To: Design
From: Engineering manager
Subject: Flat suction cup for robot grippers

Our gripper customers feed presses, glazing lines and board packing. They need a flat round vacuum suction cup that screws straight into the gripper frame. We plan 5,000 a year.

**Work.** Sheet metal, glass and board, dry but with traces of oil at times, at 5 to 60 °C. Most of it is flat; some is curved, down to a radius of 55 mm. No hard part may touch it.

**Load.** The gripper supplies 20 to 90 kPa of vacuum. At 60 kPa the cup lifts 3.8 kg level with a safety factor of 2. At 90 kPa it holds 96 N straight off the surface and 50 N along a dry one. Flat work may move no more than 4 mm towards the gripper as it is gripped.

**Air.** Many cups share one pump, so an uncovered cup may draw at most 0.1 normal litre per second. From a 90 kPa line, a covered cup reaches 60 kPa within 0.5 s. A release pulse of 1 bar must pass at least 1 normal litre per second. Nothing larger than 0.5 mm may reach the pump, and users must be able to clean out dirt with hand tools.

**Room.** Each cup has a 60 mm circle, also when pressed down, and 30 mm from port face to work. Mass is at most 40 g.

**Port.** Parallel G3/8 to ISO 228-1, with 11 mm of full thread and a face flat over 25 mm. Fitters tighten to 5 N m.

**Cost.** Aim for a works cost of 8 euros complete. Renewing a worn lip should cost the user no more than 3 euros in parts.

**Making.** We mould rubber and machine metal in house. Regular suppliers cover pressings, plastics, castings, springs, printed parts, surface treatment and standard seals.

The designer's answer:

**How wide the lip must be**

The heaviest demand is the lift at 60 kPa: 3.8 kg × 9.81 × 2 = 75 N. A perfect piston would need 75 / 0.06 = 1,250 mm², or 40 mm diameter. A rubber cup gives less, because its walls stretch and the lip peels, so I allow half as much again. That asks for a seal of about 49 mm. A closer estimate for that width gives only 74 N, 1 N short, so I make the seal 51 mm: 74 × (51 / 49)² = 80 N.

The lip is 55 mm across. It meets the work on a land 2 mm wide and seals at the land's inner edge, on 51 mm. The ideal force is then 123 N at 60 kPa and 184 N at 90 kPa. Flattened, the lip spreads to about 56.6 mm, inside the 60 mm circle.

**A flat dish with stops, not a bellows**

A bellows reaches uneven work well, but the brief asks for little travel. Held to 4 mm, its fold would add another thin wall that gives sideways, in return for reach that nobody needs.

I take a shallow dish with eight rubber cleats on its floor. The floor is 6.5 mm above the lip and the cleats end at 2.2 mm, so flat work comes to rest after 2.2 mm. I expect them to give another 0.8 mm at 90 kPa. They also provide grip: 50 N along the surface needs a friction of only 50 / 184 = 0.27, if the full suction presses on the work. Gaps of about 4.3 mm between them keep the air moving to a 19 mm well in the middle.

**Following a curve**

On a cylinder of 55 mm radius the surface falls away by 6.3 mm at the seal's radius. The lip must tilt that far without lifting the whole cone. The cleats therefore stop at radius 15 mm and leave the cone free. The cone is thinnest, about 1.35 mm, at the rim of the 33 mm floor, and hinges there. Outside the hinge the rubber is thicker, then tapers to 0.25 mm at the lip's edge.

The rubber is NBR of about 50 Shore A: soft enough to seal, and it stands the oil.

**Holding rubber on metal**

Bonding the rubber to the fitting would make a sure joint, but a worn lip would then scrap the machined part. The 3 euro limit rules that out, so the cup snaps on.

A 16 mm spigot fills a 15.2 mm neck bore, and this grip is the seal. At its lower end an 18.5 mm collar catches under a ledge in the rubber. A 30 degree nose opens the neck, which stretches by 22 percent as the collar passes.

A PA6 ring sits in a groove round the neck, 1 mm above the catch. A pull draws the neck into the ring, which stops it from spreading. I estimate 80 N to push the cup on wet and 200 N to pull it off, twice the rated 96 N. Samples must confirm both.

**Slow in, free out**

A fixed orifice would limit the leak, but it would choke the release pulse to about 0.2 l/s. A feeler valve shuts fully, but adds a plunger and a spring to pay for.

I use a loose TPU disc, 9 mm across and 1 mm thick. Suction lifts it 0.8 mm onto a flat seat, and only its orifice then passes air. Air at sonic speed gives about 0.2 l/s per mm², or 0.16 after losses. The leak limit allows an orifice of up to 0.89 mm, and the half second asks for at least 0.35 mm. At 0.7 mm the area is 0.385 mm² and the leak 0.06 l/s. With about 8 cm³ of air in dish and valve, reaching 60 kPa takes 8 × ln(100 / 40) / 60 = 0.12 s.

A release pulse drops the disc and passes round its rim. The opening under the seat is π × 6 × 0.8 = 15 mm². In series with the strainer and mesh it acts like some 9 mm², for about 9 × 0.16 × 2 = 2.9 l/s at 1 bar.

A valve housing between cup and port would add its 10.5 mm chamber to the 23.5 mm reach, and 34 mm is too long. The chamber goes inside the spigot.

**Dirt from both sides**

Dirt from the work would block the orifice. An acetal cage under the disc is a closed thimble, and air passes only through the gap round its deck. That gap is 0.6 mm at most, finer than the orifice, with about forty times its area.

Above the valve, a bought stainless mesh with 0.4 mm openings guards the pump, and guards the valve from dirt in the release line. A stainless sleeve carries it in the stem.

**The joint at the port**

The parallel thread carries load but does not seal. A bought 15 × 2.5 mm O-ring lies in a recess 1.9 mm deep, so the port face squeezes it by 0.6 mm, or 24 percent. The flange then seats metal to metal on a land from 21 to 24 mm, inside the port's 25 mm flat.

Tightening to 5 N m pulls with about 5 / (0.2 × 0.0167) = 1,500 N. The thinnest section, at the thread root round the filter sleeve, has 72 mm²; even if it carried all of that, the stress is 21 MPa. The cup's pull adds 1 MPa and its side load about 7 MPa, all small for 6061-T6. The body weighs about 14 g in aluminium. In brass it would weigh about 43 g and break the mass limit alone.

**Shapes that suit 5,000 a year**

- **Cup:** compression moulded, parted at the lip's outer edge so that no flash lies on the sealing face. A core forms the underside and bore, and a loose plug forms the neck's mouth. With both drawn, the neck can fold inward and its bead strips from the cavity, so the mould needs no side slides.
- **Ring, disc and cage:** injection moulded with 0.5 degree draft, also without slides.
- **Fitting:** turned from both ends, flats milled for a 24 mm spanner, then anodised. The O-ring recess runs in under the thread and needs a hooked tool. I accept that, because it keeps the ring captive.
- **Sleeve:** turned and knurled from tube.

**Putting it together and keeping it going**

1. Lay the disc in its cage, cone towards the seat, and push the cage into the spigot until it snaps.
2. Roll the sleeve's rim over the mesh and press the sleeve into the stem.
3. Roll the O-ring over the thread.
4. Push the ring over the empty neck. With the spigot inside, the bead could hardly give way.
5. Wet the spigot and push the cup on until it snaps.

A worn cup is levered off and the fitting stays in use. The cage's tails stand 1.2 mm out of the spigot; pinched together, they free it for cleaning. There are no cables or hoses, as air comes through the port.

**Check against the brief**

- **3.8 kg at 60 kPa:** to be tested. I expect 80 N against 75 N, where a 53 mm lip would just miss with 74 N. The wider lip also loads the hinge more and asks for more tilt on a curve, so lift, curve and hinge life must be tested at this width.
- **96 N and 50 N at 90 kPa:** to be tested; 106 N and 70 N expected.
- **55 mm radius:** to be tested.
- **Movement up to 4 mm:** 2.2 mm to the cleats, about 3.0 mm at 90 kPa; to be tested.
- **No hard contact:** the cage is 4.8 mm above the free lip, so about 1.8 mm clear of flat work at 90 kPa. About 0.9 mm is expected on curved work; to be tested.
- **Leak, grip time and release flow:** 0.06 l/s, 0.12 s and 2.9 l/s by calculation; to be tested.
- **Board:** not shown. At 60 kPa the orifice carries off only 0.06 × 0.4 = 0.024 l/s, and board that leaks more won't reach that vacuum. The customers' board must be measured; an orifice of 0.89 mm, the most the leak limit allows, would carry 0.04 l/s.
- **0.5 mm dirt limit:** met, 0.4 mm openings.
- **Cleaning with hand tools:** to be tested. The cage unclips by its tails, but the mesh is pressed in for good and can only be brushed or blown clean in the stem. Dirt from the work gathers under its dome, behind the 6 mm seat; if it can't be cleared there, the sleeve must be made removable.
- **60 mm circle:** met, about 56.6 mm on the cleats, and 58.6 mm even with the cone laid quite flat.
- **30 mm reach:** met, 23.5 mm.
- **Mass:** met, about 27 g of the 40 g allowed.
- **Port:** met, G3/8 with a 10 mm stem for 11 mm of thread and a 24 mm seat on the 25 mm flat; tightening to 5 N m, pull and side load give 21 + 1 + 7 = 29 MPa, where 6061-T6 yields at about 240 MPa.
- **Temperature and oil:** NBR suits both; to be tested on samples.
- **Cost:** not costed, neither the 8 euros complete nor the 3 euros for a new lip. The snap-on cup, the slide-free moulds and the springless valve serve it, but both sums need suppliers' prices and our own moulding and machining times before release.

Weak spots: at 20 kPa I expect only 35 N of an ideal 41 N. With a 53 mm lip the hinge would strain by an estimated 35 percent at 60 kPa and 50 percent at 90 kPa. The wider lip lengthens the span from hinge to seal from 8 to 9 mm, and bending goes with its square, (9 / 8)² = 1.27. I therefore reckon with 44 and 63 percent, and the hinge will decide the cup's life. The orifice never closes, so the cup lets go when the supply fails. The cup's data sheet and instructions must therefore allow lifting only on a gripper that has a vacuum reserve behind a non-return valve, large enough to set the load down, and a vacuum switch that tells the robot to do so. Whether the customers' grippers have these is still to be asked, and the hazard stays open until they confirm that they do.

design.py (build123d, millimetres) builds the pieces and their assembly, and ends with product, the parts list, where each made piece names the folder of its shop programs. Its other words: bodies: what moves as one, the first standing still; joins: how the copies of a body hold; joints: a tree, each at 0 in the pose drawn; holds_by: the pair that keeps a setting, or hand, or load; stops: copies that meet at the end of a range; order: each copy with the way it comes from, and how far; show: about six seconds of the product at work; set: formed after fitting; flexes: a piece that bends as the hinge; part_of: the larger machine; yearly: how many are made in a year; spec: the ratings, loads, sizes and flows of such a product; tools: tool points with their payload.

FILE: design.py
"""Flat round vacuum suction cup, 55 mm, on a G3/8 male fitting with mesh filter and dual flow valve.

All pieces share the z axis. The cup's heights count from its free lip, the fitting's from the underside of its flange.
"""
from math import radians, tan

from build123d import *


# Cup, outside
LIP_D, LIP_EDGE = 55, 0.25
STEP_FOOT_D, STEP_FOOT_Z = 43.8, 3.3
STEP_TOP_D, STEP_TOP_Z = 42.5, 4.9
CONE_ANGLE, CONE_BLEND = 32, 3
SHOULDER_D, SHOULDER_Z = 32, 10
BEAD_D, BEAD_Z, BEAD_ROUND = 25.4, 13.9, 0.2
CUP_H = 17.5

# Cup, underside and neck
STROKE = 2.2  # the lip flattens, and spreads to 56.6, until the work lies on the cleats
LIP_LAND = 2  # the lip meets the work with this flat, and seals at its inner edge
DISH_D, DISH_Z, DISH_BLEND = 37, 2.5, 2  # root of the lip
FLOOR_D, FLOOR_BLEND = 33, 1  # the cone is thinnest at the rim of the dish's floor, and hinges there to wrap work of 55 radius
WELL_D, WELL_Z = 19, 6.5  # air well in the middle of the floor; the collar snaps into its upper end
CLEATS, CLEAT_W, CLEAT_EDGE = 8, 6, 0.3
CLEAT_FROM, CLEAT_TO = 10.5, 15  # radii; they leave the cone free
RUBBER_ROUND = 0.5
NECK_GRIP = 0.8  # the neck's bore is this much smaller than the spigot, and seals on it
NECK_MOUTH_D, NECK_LEAD = 17.4, 2.5  # wider than the collar's nose
LEDGE_PLAY, LEDGE_ROUND = 0.3, 0.3  # the collar runs this far past the neck's ledge, which then springs back behind it
RING_GRIP = 0.2  # the groove's floor is this much larger than the ring's bore

# Strengthening ring
RING_D, RING_H, RING_ROUND = 27, 3.6, 0.25
RING_BORE = 23.5
RING_MOUTH_D, RING_LEAD_ANGLE = 25.7, 30  # wider than the neck's bead, which it centres and draws in
DRAFT = 0.5  # of the moulded plastics

# Fitting, outside
FLANGE_D, FLANGE_H, FLANGE_CHAMFER = 28, 6, 2
FLATS, FLATS_TURN = 24, -34  # for a 24 mm open spanner
RECESS_D = 21
RECESS_DEPTH = 1.9  # the gripper's face squeezes the O-ring by 24 %
STEM_H = 10
UNDERCUT_D, UNDERCUT_H = 14.8, 2
THREAD_D, THREAD_MINOR, PITCH, THREAD_ANGLE = 16.662, 14.95, 1.337, 55  # G3/8 A, ISO 228-1
THREAD_ROOT = PITCH / 6  # the round root of the Whitworth form is a flat
THREAD_START = 0.5  # the groove crosses +x this far above the stem's end
THREAD_CHAMFER = (THREAD_D - UNDERCUT_D) / 2  # at both ends, to below the root
FOOT_SLOPE = tan(radians(30))  # of the chamfer that runs into the undercut
# The collar catches below the ring, so a pull wedges the neck into the ring: wet, it goes on with 80 N and holds 200 N
SPIGOT_D, SPIGOT_L = 16, 11.5
COLLAR_D, COLLAR_H, COLLAR_ROUND = 18.5, 3, 0.2
NOSE_L, NOSE_ANGLE = 2.6, 30  # the collar's lead-in
NOSE_D = COLLAR_D - 2 * NOSE_L * tan(radians(NOSE_ANGLE))
CATCH_Z = COLLAR_H - SPIGOT_L
TOP_Z = FLANGE_H + STEM_H
RECESS_Z = FLANGE_H - RECESS_DEPTH
THREAD_Z = FLANGE_H + UNDERCUT_H

# Fitting, inside
CHAMBER_D, CHAMBER_H = 12, 10.5
CHAMBER_LEAD = 0.5  # leads the barbs in
SNAP_GROOVE_D, SNAP_GROOVE_W, SNAP_LAND = 13.1, 1.5, 1.2  # for the barbs of the valve cage
SEAT_D = 6
FUNNEL_D, FUNNEL_L, DRILL_POINT = 9, 3, 140  # room under the mesh
CORNER_R = 0.2
SEAT_Z = CHAMBER_H - SPIGOT_L
SNAP_Z = SNAP_LAND - SPIGOT_L

# Filter: keeps the work's dirt from the pump, and the blow-off line's dirt from the valve
SLEEVE_D, SLEEVE_BORE = 11.5, 9.5
MOUTH_D, MOUTH_H = 10, 0.5
SLEEVE_H, SLEEVE_PRESS = 6, 0.01
KNURL_FROM, KNURL_TO = 1.5, 4.5  # the sleeve's knurl bites into the stem; it is drawn plain
RIM_T, RIM_BORE, RIM_ROUND = 0.4, 9.5, 0.5  # rolled over the mesh
MESH_D, MESH_T, MESH_PLAY = 10.5, 0.4, 0.2
MESH_WIRE, MESH_OPENING = 0.2, 0.4
DOME_D, DOME_H = 9, 2
SLEEVE_Z = TOP_Z - SLEEVE_H
MESH_SEAT_Z = RIM_T + MESH_T

# Dual flow valve: suction lifts the disc onto the seat and draws through the orifice alone; blow-off passes round its rim
DISC_D, DISC_T = 9, 1
ORIFICE_D = 0.7  # an uncovered cup leaks about 0.06 Nl/s
ORIFICE_CONE_D, ORIFICE_CONE_H = 1.7, 0.5  # opens away from the work, so that nothing wedges in it
VALVE_LIFT = 0.8
DISC_Z = SEAT_Z - VALVE_LIFT - DISC_T

# Valve cage: a closed thimble that strains the air ahead of the disc; the only way past it is the gap round its deck
STRAINER_GAP = 0.4  # with draft and play 0.6 at most: finer than the orifice, with forty times its area
CAGE_H, CAGE_WALL, DECK_ROOT = 9.1, 0.9, 0.3
RIBS, RIB_W, RIB_TURN, RIB_PLAY = 4, 1.2, 45, 0.1  # they keep the gap even, and run on as rests and posts
FLUSH_D = 3  # the rests leave the middle open, so that each blow-off flushes the orifice
POST_PLAY = 0.2  # the posts stop the cage on the floor of the chamber
GUIDE_PLAY, GUIDE_LEAD, GUIDE_LEAD_H = 0.4, 0.2, 0.3  # the posts centre the disc
LEGS, LEG_W, LEG_L, SLOT_W = 2, 4.4, 7.8, 1
BARB_D, BARB_W, BARB_LAND, BARB_H = 12.8, 1.2, 0.3, 1.6
TAIL_OUT = 1.2  # the legs' tails stand out of the spigot: pinched together, they free the cage for cleaning
GRIP_D, GRIP_W, GRIP_H = 12.4, 1.6, 0.8  # a lip on each tail to pull it by
CAGE_R = CHAMBER_D / 2 - STRAINER_GAP
CAGE_Z = -SPIGOT_L - TAIL_OUT
DECK_Z = CAGE_H - CAGE_WALL
TAIL = SNAP_Z - CAGE_Z  # the barbs' catching faces, above the cage's foot
REST_H = DISC_Z - CAGE_Z  # the disc's rest, above the cage's foot

# O-ring, NBR 70
ORING_BORE, ORING_CORD = 15, 2.5

# Ratings
HOLDING_FORCE = 96  # N at 90 kPa of vacuum
SHEAR_FORCE = 50  # N along the work at 90 kPa of vacuum
BLOW_OFF_FORCE = 11  # N on the valve cage at 1 bar
PAYLOAD = 3.8  # kg at 60 kPa of vacuum, with a safety factor of 2


def corners(section, *points):
    """The vertices of a section that lie at the given (radius, height) points."""
    return [v for v in section.vertices() if any(abs(v.X - r) + abs(v.Y - z) < 1e-4 for r, z in points)]


def lean(height):
    """How far a drafted wall of this height leans in."""
    return height * tan(radians(DRAFT))


def make_cup():
    groove_r = (RING_BORE + RING_GRIP) / 2
    neck_r, ledge_z = (SPIGOT_D - NECK_GRIP) / 2, CUP_H + CATCH_Z + LEDGE_PLAY
    cone_top = (SHOULDER_D / 2, STEP_TOP_Z + (STEP_TOP_D - SHOULDER_D) / 2 * tan(radians(CONE_ANGLE)))
    floor_rim, dish_rim = (FLOOR_D / 2, WELL_Z), (DISH_D / 2, DISH_Z)
    lip = [(LIP_D / 2 - LIP_LAND, 0), (LIP_D / 2, 0), (LIP_D / 2, LIP_EDGE), (STEP_FOOT_D / 2, STEP_FOOT_Z), (STEP_TOP_D / 2, STEP_TOP_Z)]
    groove_root = (groove_r, SHOULDER_Z)
    groove = [(SHOULDER_D / 2, SHOULDER_Z), groove_root, (groove_r, BEAD_Z)]
    bead = [(BEAD_D / 2, BEAD_Z), (BEAD_D / 2, CUP_H)]
    mouth = [(NECK_MOUTH_D / 2, CUP_H), (neck_r, CUP_H - NECK_LEAD)]
    ledge = (neck_r, ledge_z)
    well = [(COLLAR_D / 2, ledge_z), (WELL_D / 2, WELL_Z)]
    cleat = cup_cleat()
    with BuildPart() as cup:
        with BuildSketch(Plane.XZ) as section:
            Polygon(*lip, cone_top, *groove, *bead, *mouth, ledge, *well, floor_rim, dish_rim, align=None)
            fillet(corners(section, cone_top), CONE_BLEND)
            fillet(corners(section, *bead), BEAD_ROUND)
            fillet(corners(section, ledge), LEDGE_ROUND)
            fillet(corners(section, groove_root, *well), RUBBER_ROUND)
            fillet(corners(section, floor_rim), FLOOR_BLEND)
            fillet(corners(section, dish_rim), DISH_BLEND)
        revolve(axis=Axis.Z)
        # The cleats end the stroke and leave air channels between them
        with PolarLocations(0, CLEATS):
            add(cleat)
        floor = cup.faces().filter_by(Plane.XY).filter_by_position(Axis.Z, STROKE + CLEAT_EDGE, ledge_z - LEDGE_PLAY)[0]
        cleat_roots = floor.inner_wires().sort_by_distance((0, 0, WELL_Z))[1:]
        fillet(cleat_roots.edges(), RUBBER_ROUND)
    return cup.part


def cup_cleat():
    """One radial cleat along +x, with a round inner end."""
    with BuildPart() as cleat:
        with BuildSketch(Plane.XY.offset(STROKE)) as outline:
            with BuildLine():
                x, y = CLEAT_FROM + CLEAT_W / 2, CLEAT_W / 2
                Polyline((x, -y), (CLEAT_TO, -y), (CLEAT_TO, y), (x, y))
                ThreePointArc((x, y), (CLEAT_FROM, 0), (x, -y))
            make_face()
            fillet(outline.vertices().group_by(Axis.X)[-1], RUBBER_ROUND)
        extrude(amount=WELL_Z - STROKE)
        fillet(cleat.edges().group_by(Axis.Z)[0], CLEAT_EDGE)
    return cleat.part


def make_ring():
    top_edge = (RING_D / 2 - lean(RING_H), RING_H)
    lead_h = (RING_MOUTH_D - RING_BORE) / 2 / tan(radians(RING_LEAD_ANGLE))
    throat = (RING_BORE / 2 + lean(RING_H - lead_h), lead_h)
    with BuildPart() as ring:
        with BuildSketch(Plane.XZ) as section:
            Polygon((RING_MOUTH_D / 2, 0), (RING_D / 2, 0), top_edge, (RING_BORE / 2, RING_H), throat, align=None)
            fillet(corners(section, top_edge), RING_ROUND)
        revolve(axis=Axis.Z)
    return ring.part


def thread_turn():
    """One right-hand turn of the thread's groove, starting on +x at z = 0."""
    root_r, out_r = THREAD_MINOR / 2, THREAD_D / 2 + 0.1
    half = THREAD_ROOT / 2 + (out_r - root_r) * tan(radians(THREAD_ANGLE / 2))
    with BuildPart() as turn:
        with BuildLine():
            Helix(PITCH, PITCH, root_r)
        with BuildSketch(Plane.XZ):
            Polygon((root_r, -THREAD_ROOT / 2), (out_r, -half), (out_r, half), (root_r, THREAD_ROOT / 2), align=None)
        sweep(is_frenet=True)
    return turn.part


def make_fitting():
    funnel_z = SLEEVE_Z - FUNNEL_L
    point = (FUNNEL_D - SEAT_D) / 2 / tan(radians(DRILL_POINT / 2))
    catch = (COLLAR_D / 2, CATCH_Z)
    sleeve_stop, seat_rim = (SLEEVE_D / 2, SLEEVE_Z), (CHAMBER_D / 2, SEAT_Z)
    spigot = [(NOSE_D / 2, -SPIGOT_L), (COLLAR_D / 2, NOSE_L - SPIGOT_L), catch, (SPIGOT_D / 2, CATCH_Z), (SPIGOT_D / 2, 0)]
    flange = [(FLANGE_D / 2, 0), (FLANGE_D / 2, FLANGE_H - FLANGE_CHAMFER), (FLANGE_D / 2 - FLANGE_CHAMFER, FLANGE_H)]
    recess = [(RECESS_D / 2, FLANGE_H), (RECESS_D / 2, RECESS_Z), (UNDERCUT_D / 2, RECESS_Z), (UNDERCUT_D / 2, THREAD_Z)]
    stem = [(THREAD_D / 2, THREAD_Z + THREAD_CHAMFER * FOOT_SLOPE), (THREAD_D / 2, TOP_Z - THREAD_CHAMFER), (THREAD_D / 2 - THREAD_CHAMFER, TOP_Z)]
    filter_bore = [(SLEEVE_D / 2, TOP_Z), sleeve_stop, (FUNNEL_D / 2, SLEEVE_Z), (FUNNEL_D / 2, funnel_z), (SEAT_D / 2, funnel_z - point)]
    valve_bore = [(SEAT_D / 2, SEAT_Z), seat_rim, (CHAMBER_D / 2, CHAMBER_LEAD - SPIGOT_L), (CHAMBER_D / 2 + CHAMBER_LEAD, -SPIGOT_L)]
    groove = thread_turn()
    turns = int((TOP_Z + THREAD_START - THREAD_Z) / PITCH) + 2
    with BuildPart() as fitting:
        with BuildSketch(Plane.XZ) as section:
            Polygon(*spigot, *flange, *recess, *stem, *filter_bore, *valve_bore, align=None)
            fillet(corners(section, catch), COLLAR_ROUND)
            fillet(corners(section, sleeve_stop, seat_rim), CORNER_R)
        revolve(axis=Axis.Z)
        # Snap groove
        with BuildSketch(Plane.XY.offset(SNAP_Z)):
            Circle(SNAP_GROOVE_D / 2)
        extrude(amount=SNAP_GROOVE_W, mode=Mode.SUBTRACT)
        # Wrench flats
        with BuildSketch():
            Rectangle(2 * FLANGE_D, 2 * FLANGE_D)
            Rectangle(FLANGE_D + 1, FLATS, mode=Mode.SUBTRACT)
        extrude(amount=FLANGE_H, mode=Mode.SUBTRACT)
        # G3/8 thread, from the stem's end into the undercut
        for k in range(turns):
            with Locations((0, 0, TOP_Z + THREAD_START - k * PITCH)):
                add(groove, mode=Mode.SUBTRACT)
    return fitting.part


def make_filter_sleeve():
    outer_r, pocket_r = (SLEEVE_D + SLEEVE_PRESS) / 2, (MESH_D + MESH_PLAY) / 2
    mouth = [(outer_r, SLEEVE_H), (MOUTH_D / 2, SLEEVE_H), (SLEEVE_BORE / 2, SLEEVE_H - MOUTH_H)]
    pocket = [(SLEEVE_BORE / 2, MESH_SEAT_Z), (pocket_r, MESH_SEAT_Z), (pocket_r, RIM_T)]
    with BuildPart() as sleeve:
        with BuildSketch(Plane.XZ) as section:
            Polygon((RIM_BORE / 2, RIM_T), (RIM_BORE / 2, 0), (outer_r, 0), *mouth, *pocket, align=None)
            # The rolled rim is also the lead-in of the press fit
            fillet(corners(section, (outer_r, 0)), RIM_ROUND)
        revolve(axis=Axis.Z)
    return sleeve.part


def make_filter_mesh():
    # The weave is drawn as one dome with square openings
    pitch = MESH_WIRE + MESH_OPENING
    count = round(DOME_D / pitch)
    with BuildPart() as mesh:
        with BuildSketch(Plane.XZ):
            with BuildLine():
                Polyline((DOME_D / 2, 0), (MESH_D / 2, 0), (MESH_D / 2, MESH_T), (DOME_D / 2, MESH_T))
                TangentArc((0, DOME_H + MESH_T), (DOME_D / 2, MESH_T), tangent=(1, 0))
                Line((0, DOME_H + MESH_T), (0, DOME_H))
                TangentArc((0, DOME_H), (DOME_D / 2, 0), tangent=(1, 0))
            make_face()
        revolve(axis=Axis.Z)
        with BuildSketch():
            grid = GridLocations(pitch, pitch, count, count).local_locations
            with Locations(*[place for place in grid if place.position.length < DOME_D / 2 - MESH_OPENING]):
                Rectangle(MESH_OPENING, MESH_OPENING)
        extrude(amount=DOME_H + 2 * MESH_T, mode=Mode.SUBTRACT)
    return mesh.part


def make_valve_disc():
    with BuildPart() as disc:
        with BuildSketch(Plane.XZ):
            Polygon(
                (ORIFICE_CONE_D / 2, 0), (DISC_D / 2, 0), (DISC_D / 2 - lean(DISC_T), DISC_T),
                (ORIFICE_D / 2, DISC_T), (ORIFICE_D / 2, ORIFICE_CONE_H), align=None,
            )
        revolve(axis=Axis.Z)
    return disc.part


def make_valve_cage():
    inner_r = CAGE_R - CAGE_WALL
    deck_corner = (inner_r - lean(DECK_Z), DECK_Z)
    ribs, hooks = cage_ribs(), cage_hooks()
    with BuildPart() as cage:
        with BuildSketch(Plane.XZ) as section:
            Polygon((0, DECK_Z), deck_corner, (inner_r, 0), (CAGE_R, 0), (CAGE_R - lean(CAGE_H), CAGE_H), (0, CAGE_H), align=None)
            fillet(corners(section, deck_corner), DECK_ROOT)
        revolve(axis=Axis.Z)
        add(ribs)
        # Slots free the spring legs from the skirt and feed the strainer gap; they end below the deck
        with BuildSketch(Plane.YZ) as slots:
            with GridLocations(LEG_W + SLOT_W, 0, 2, 1):
                Trapezoid(SLOT_W + 2 * lean(LEG_L), LEG_L, 90 - DRAFT, align=(Align.CENTER, Align.MIN))
            fillet(slots.vertices().group_by(Axis.Y)[-1], 0.4 * SLOT_W)
        extrude(amount=CHAMBER_D, both=True, mode=Mode.SUBTRACT)
        with PolarLocations(0, LEGS):
            add(hooks)
    return cage.part


def cage_ribs():
    """Each rib runs up the skirt, ends in a post beside the disc, and turns in over the deck as a rest."""
    rib_r, guide_r, top = (CHAMBER_D - RIB_PLAY) / 2, (DISC_D + GUIDE_PLAY) / 2, SEAT_Z - CAGE_Z - POST_PLAY
    root_r, root_z = CAGE_R - CAGE_WALL / 2, CAGE_H - CAGE_WALL / 2
    nose, rest_corner = (rib_r - lean(top), top), (guide_r, REST_H)
    post = [nose, (guide_r + GUIDE_LEAD, top), (guide_r, top - GUIDE_LEAD_H)]
    rest = [rest_corner, (FLUSH_D / 2 + lean(REST_H - root_z), REST_H), (FLUSH_D / 2, root_z)]
    with BuildPart() as ribs:
        with BuildSketch(Plane.XZ) as section:
            Polygon((root_r, 0), (rib_r, 0), *post, *rest, (root_r, root_z), align=None)
            chamfer(corners(section, nose), GUIDE_LEAD_H)
            fillet(corners(section, rest_corner), GUIDE_PLAY / 4)
        revolve(axis=Axis.Z)
        with BuildSketch():
            with PolarLocations(CHAMBER_D / 2, RIBS, RIB_TURN):
                Rectangle(CHAMBER_D, RIB_W)
        extrude(amount=top, taper=DRAFT, mode=Mode.INTERSECT)
    return ribs.part


def cage_hooks():
    """What the leg on +x carries: a barb at each edge, with a square catching face, and between them the lip on its tail."""
    root_r, tail_w = CAGE_R - CAGE_WALL / 2, LEG_W - 2 * lean(LEG_L)
    with BuildPart() as barbs:
        with BuildSketch(Plane.XZ):
            tip = [(BARB_D / 2, TAIL), (BARB_D / 2, TAIL + BARB_LAND)]
            Polygon((root_r, TAIL), *tip, (CAGE_R - lean(CAGE_H), TAIL + BARB_H), (root_r, TAIL + BARB_H), align=None)
        revolve(axis=Axis.Z)
        with BuildSketch():
            with Locations((CAGE_R, 0)), GridLocations(0, tail_w - BARB_W, 1, 2):
                Rectangle(CAGE_R, BARB_W)
        extrude(amount=LEG_L, mode=Mode.INTERSECT)
    with BuildPart() as hooks:
        with BuildSketch():
            with Locations((root_r, 0)):
                Rectangle(GRIP_D / 2 - root_r, GRIP_W, align=(Align.MIN, Align.CENTER))
        extrude(amount=GRIP_H, taper=DRAFT)
        add(barbs.part)
    return hooks.part


def make_o_ring():
    with BuildPart() as o_ring:
        Torus((ORING_BORE + ORING_CORD) / 2, ORING_CORD / 2)
    return o_ring.part


if __name__ == "__main__":
    assembly = Compound(children=[
        Location((0, 0, 0)) * make_cup(),  # Cup-1
        Location((0, 0, SHOULDER_Z)) * make_ring(),  # Ring-1
        Location((0, 0, CUP_H), (0, 0, FLATS_TURN)) * make_fitting(),  # Fitting-1
        Location((0, 0, CUP_H + RECESS_Z + ORING_CORD / 2)) * make_o_ring(),  # O-ring-1
        Location((0, 0, CUP_H + SLEEVE_Z)) * make_filter_sleeve(),  # Filter sleeve-1
        Location((0, 0, CUP_H + SLEEVE_Z + RIM_T)) * make_filter_mesh(),  # Filter mesh-1
        Location((0, 0, CUP_H + DISC_Z + DISC_T), (180, 0, 0)) * make_valve_disc(),  # Valve disc-1
        Location((0, 0, CUP_H + CAGE_Z)) * make_valve_cage(),  # Valve cage-1
    ])

UP, DOWN = [0, 0, 1], [0, 0, -1]

# No drives, cables or boards: the only supply is the gripper's vacuum, 20 to 90 kPa, through the stem.
product = {
    "name": "Flat vacuum suction cup 55 mm, G3/8 male, with mesh filter and dual flow valve",
    "yearly": 5000,
    "part_of": "robot vacuum gripper",
    "pieces": {
        "Cup": {"folder": "cup", "material": "rubber NBR", "finish": "#333333 rubber"},
        "Ring": {"folder": "ring", "material": "PA6", "finish": "#d9e021 plastic"},
        "Fitting": {
            "folder": "fitting", "material": "aluminium 6061-T6", "finish": "#2a2a2a anodised",
            "threads": [{"male": True, "d": THREAD_D, "pitch": PITCH, "from": [0, 0, TOP_Z], "to": [0, 0, THREAD_Z]}],
        },
        "Filter sleeve": {"folder": "filter_sleeve", "material": "stainless steel 304", "finish": "stainless steel", "set": True},
        "Valve disc": {"folder": "valve_disc", "material": "TPU", "finish": "#c8a050 plastic"},
        "Valve cage": {"folder": "valve_cage", "material": "acetal (POM)", "finish": "black plastic"},
        "Filter mesh": {
            "bought": f"domed filter mesh disc {MESH_D} mm, woven wire {MESH_WIRE}, opening {MESH_OPENING}",
            "material": "stainless steel 304", "finish": "stainless steel", "grams": 0.1,
        },
        "O-ring": {"bought": f"ORING {ORING_BORE}x{ORING_CORD}", "material": "rubber NBR", "finish": "black rubber"},
    },
    "bodies": {
        "lip": ["Cup-1"],
        "fitting": ["Fitting-1", "Ring-1", "O-ring-1", "Filter sleeve-1", "Filter mesh-1", "Valve cage-1"],
        "disc": ["Valve disc-1"],
    },
    "joins": [
        ["Cup-1", "Fitting-1", "snap"],
        ["Ring-1", "Cup-1", "snap"],
        ["O-ring-1", "Fitting-1", "snap"],  # stretched over the thread, it lies captive under it
        ["Filter sleeve-1", "Filter mesh-1", "stake"],  # the rim is rolled over the mesh all round
        ["Filter sleeve-1", "Fitting-1", "press"],
        ["Valve cage-1", "Fitting-1", "snap"],
    ],
    "joints": [
        # The lip stays on the work and flattens; neck and fitting sink until the cleats meet the work. The lip's spread is left out
        {"name": "stroke", "type": "slide", "on": "lip", "moves": "fitting", "at": [0, 0, STROKE / 2], "axis": DOWN, "range": [0, STROKE], "flexes": "Cup-1"},
        # Air moves the disc, which is also free to turn
        {"name": "valve", "type": "slide", "on": "fitting", "moves": "disc", "at": [0, 0, CUP_H + DISC_Z], "axis": UP, "range": [0, VALVE_LIFT], "holds_by": "load"},
    ],
    "stops": [
        {"joint": "valve", "at": 0, "between": ["Valve disc-1", "Valve cage-1"]},
        {"joint": "valve", "at": VALVE_LIFT, "between": ["Valve disc-1", "Fitting-1"]},
    ],
    "tools": [{"on": "Cup-1", "at": [0, 0, 0], "payload_kg": PAYLOAD}],
    "order": [
        {"group": "valve", "steps": [{"put": ["Valve cage-1"]}, {"put": ["Valve disc-1"], "from": UP, "travel": 10}]},
        {"group": "filter", "steps": [{"put": ["Filter sleeve-1"]}, {"put": ["Filter mesh-1"], "from": DOWN, "travel": 10}]},
        {"group": "cup", "steps": [{"put": ["Cup-1"]}, {"put": ["Ring-1"], "from": UP, "travel": 15}]},
        {"put": ["Fitting-1"]},
        {"put": ["@valve"], "from": DOWN, "travel": 15},
        {"put": ["@filter"], "from": UP, "travel": 15},
        {"put": ["O-ring-1"], "from": UP, "travel": 20},
        {"put": ["@cup"], "from": DOWN, "travel": 15},
    ],
    "show": 2 * [
        {"move": {"valve": VALVE_LIFT}, "seconds": 0.4},
        {"move": {"stroke": STROKE}, "seconds": 1.3},
        {"move": {"valve": 0}, "seconds": 0.6},
        {"move": {"stroke": 0}, "seconds": 0.7},
    ],
    "spec": {
        "size": [LIP_D, LIP_D, CUP_H + TOP_Z],
        "grams": 27,
        "mates": [["Fitting-1", "G3/8"]],
        # The gripper pulls on the stem while the vacuum holds the lip on the work
        "loads": [
            {"on": "Fitting-1", "newtons": HOLDING_FORCE, "way": UP, "at": [0, 0, CUP_H + TOP_Z]},
            {"on": "Fitting-1", "newtons": SHEAR_FORCE, "way": [1, 0, 0], "at": [0, 0, CUP_H + FLANGE_H]},
            {"on": "Valve cage-1", "newtons": BLOW_OFF_FORCE, "way": DOWN, "at": [0, 0, CUP_H + DISC_Z]},
        ],
        # The valve throttles to its orifice and never shuts. The 0.9 bar are a vacuum
        "flows": [{
            "of": "air", "bar": 0.9, "in": [0, 0, CUP_H + CAGE_Z], "out": [0, 0, CUP_H + TOP_Z - 1],
            "open": {"valve": 0}, "bore": MESH_OPENING,
        }],
    },
}
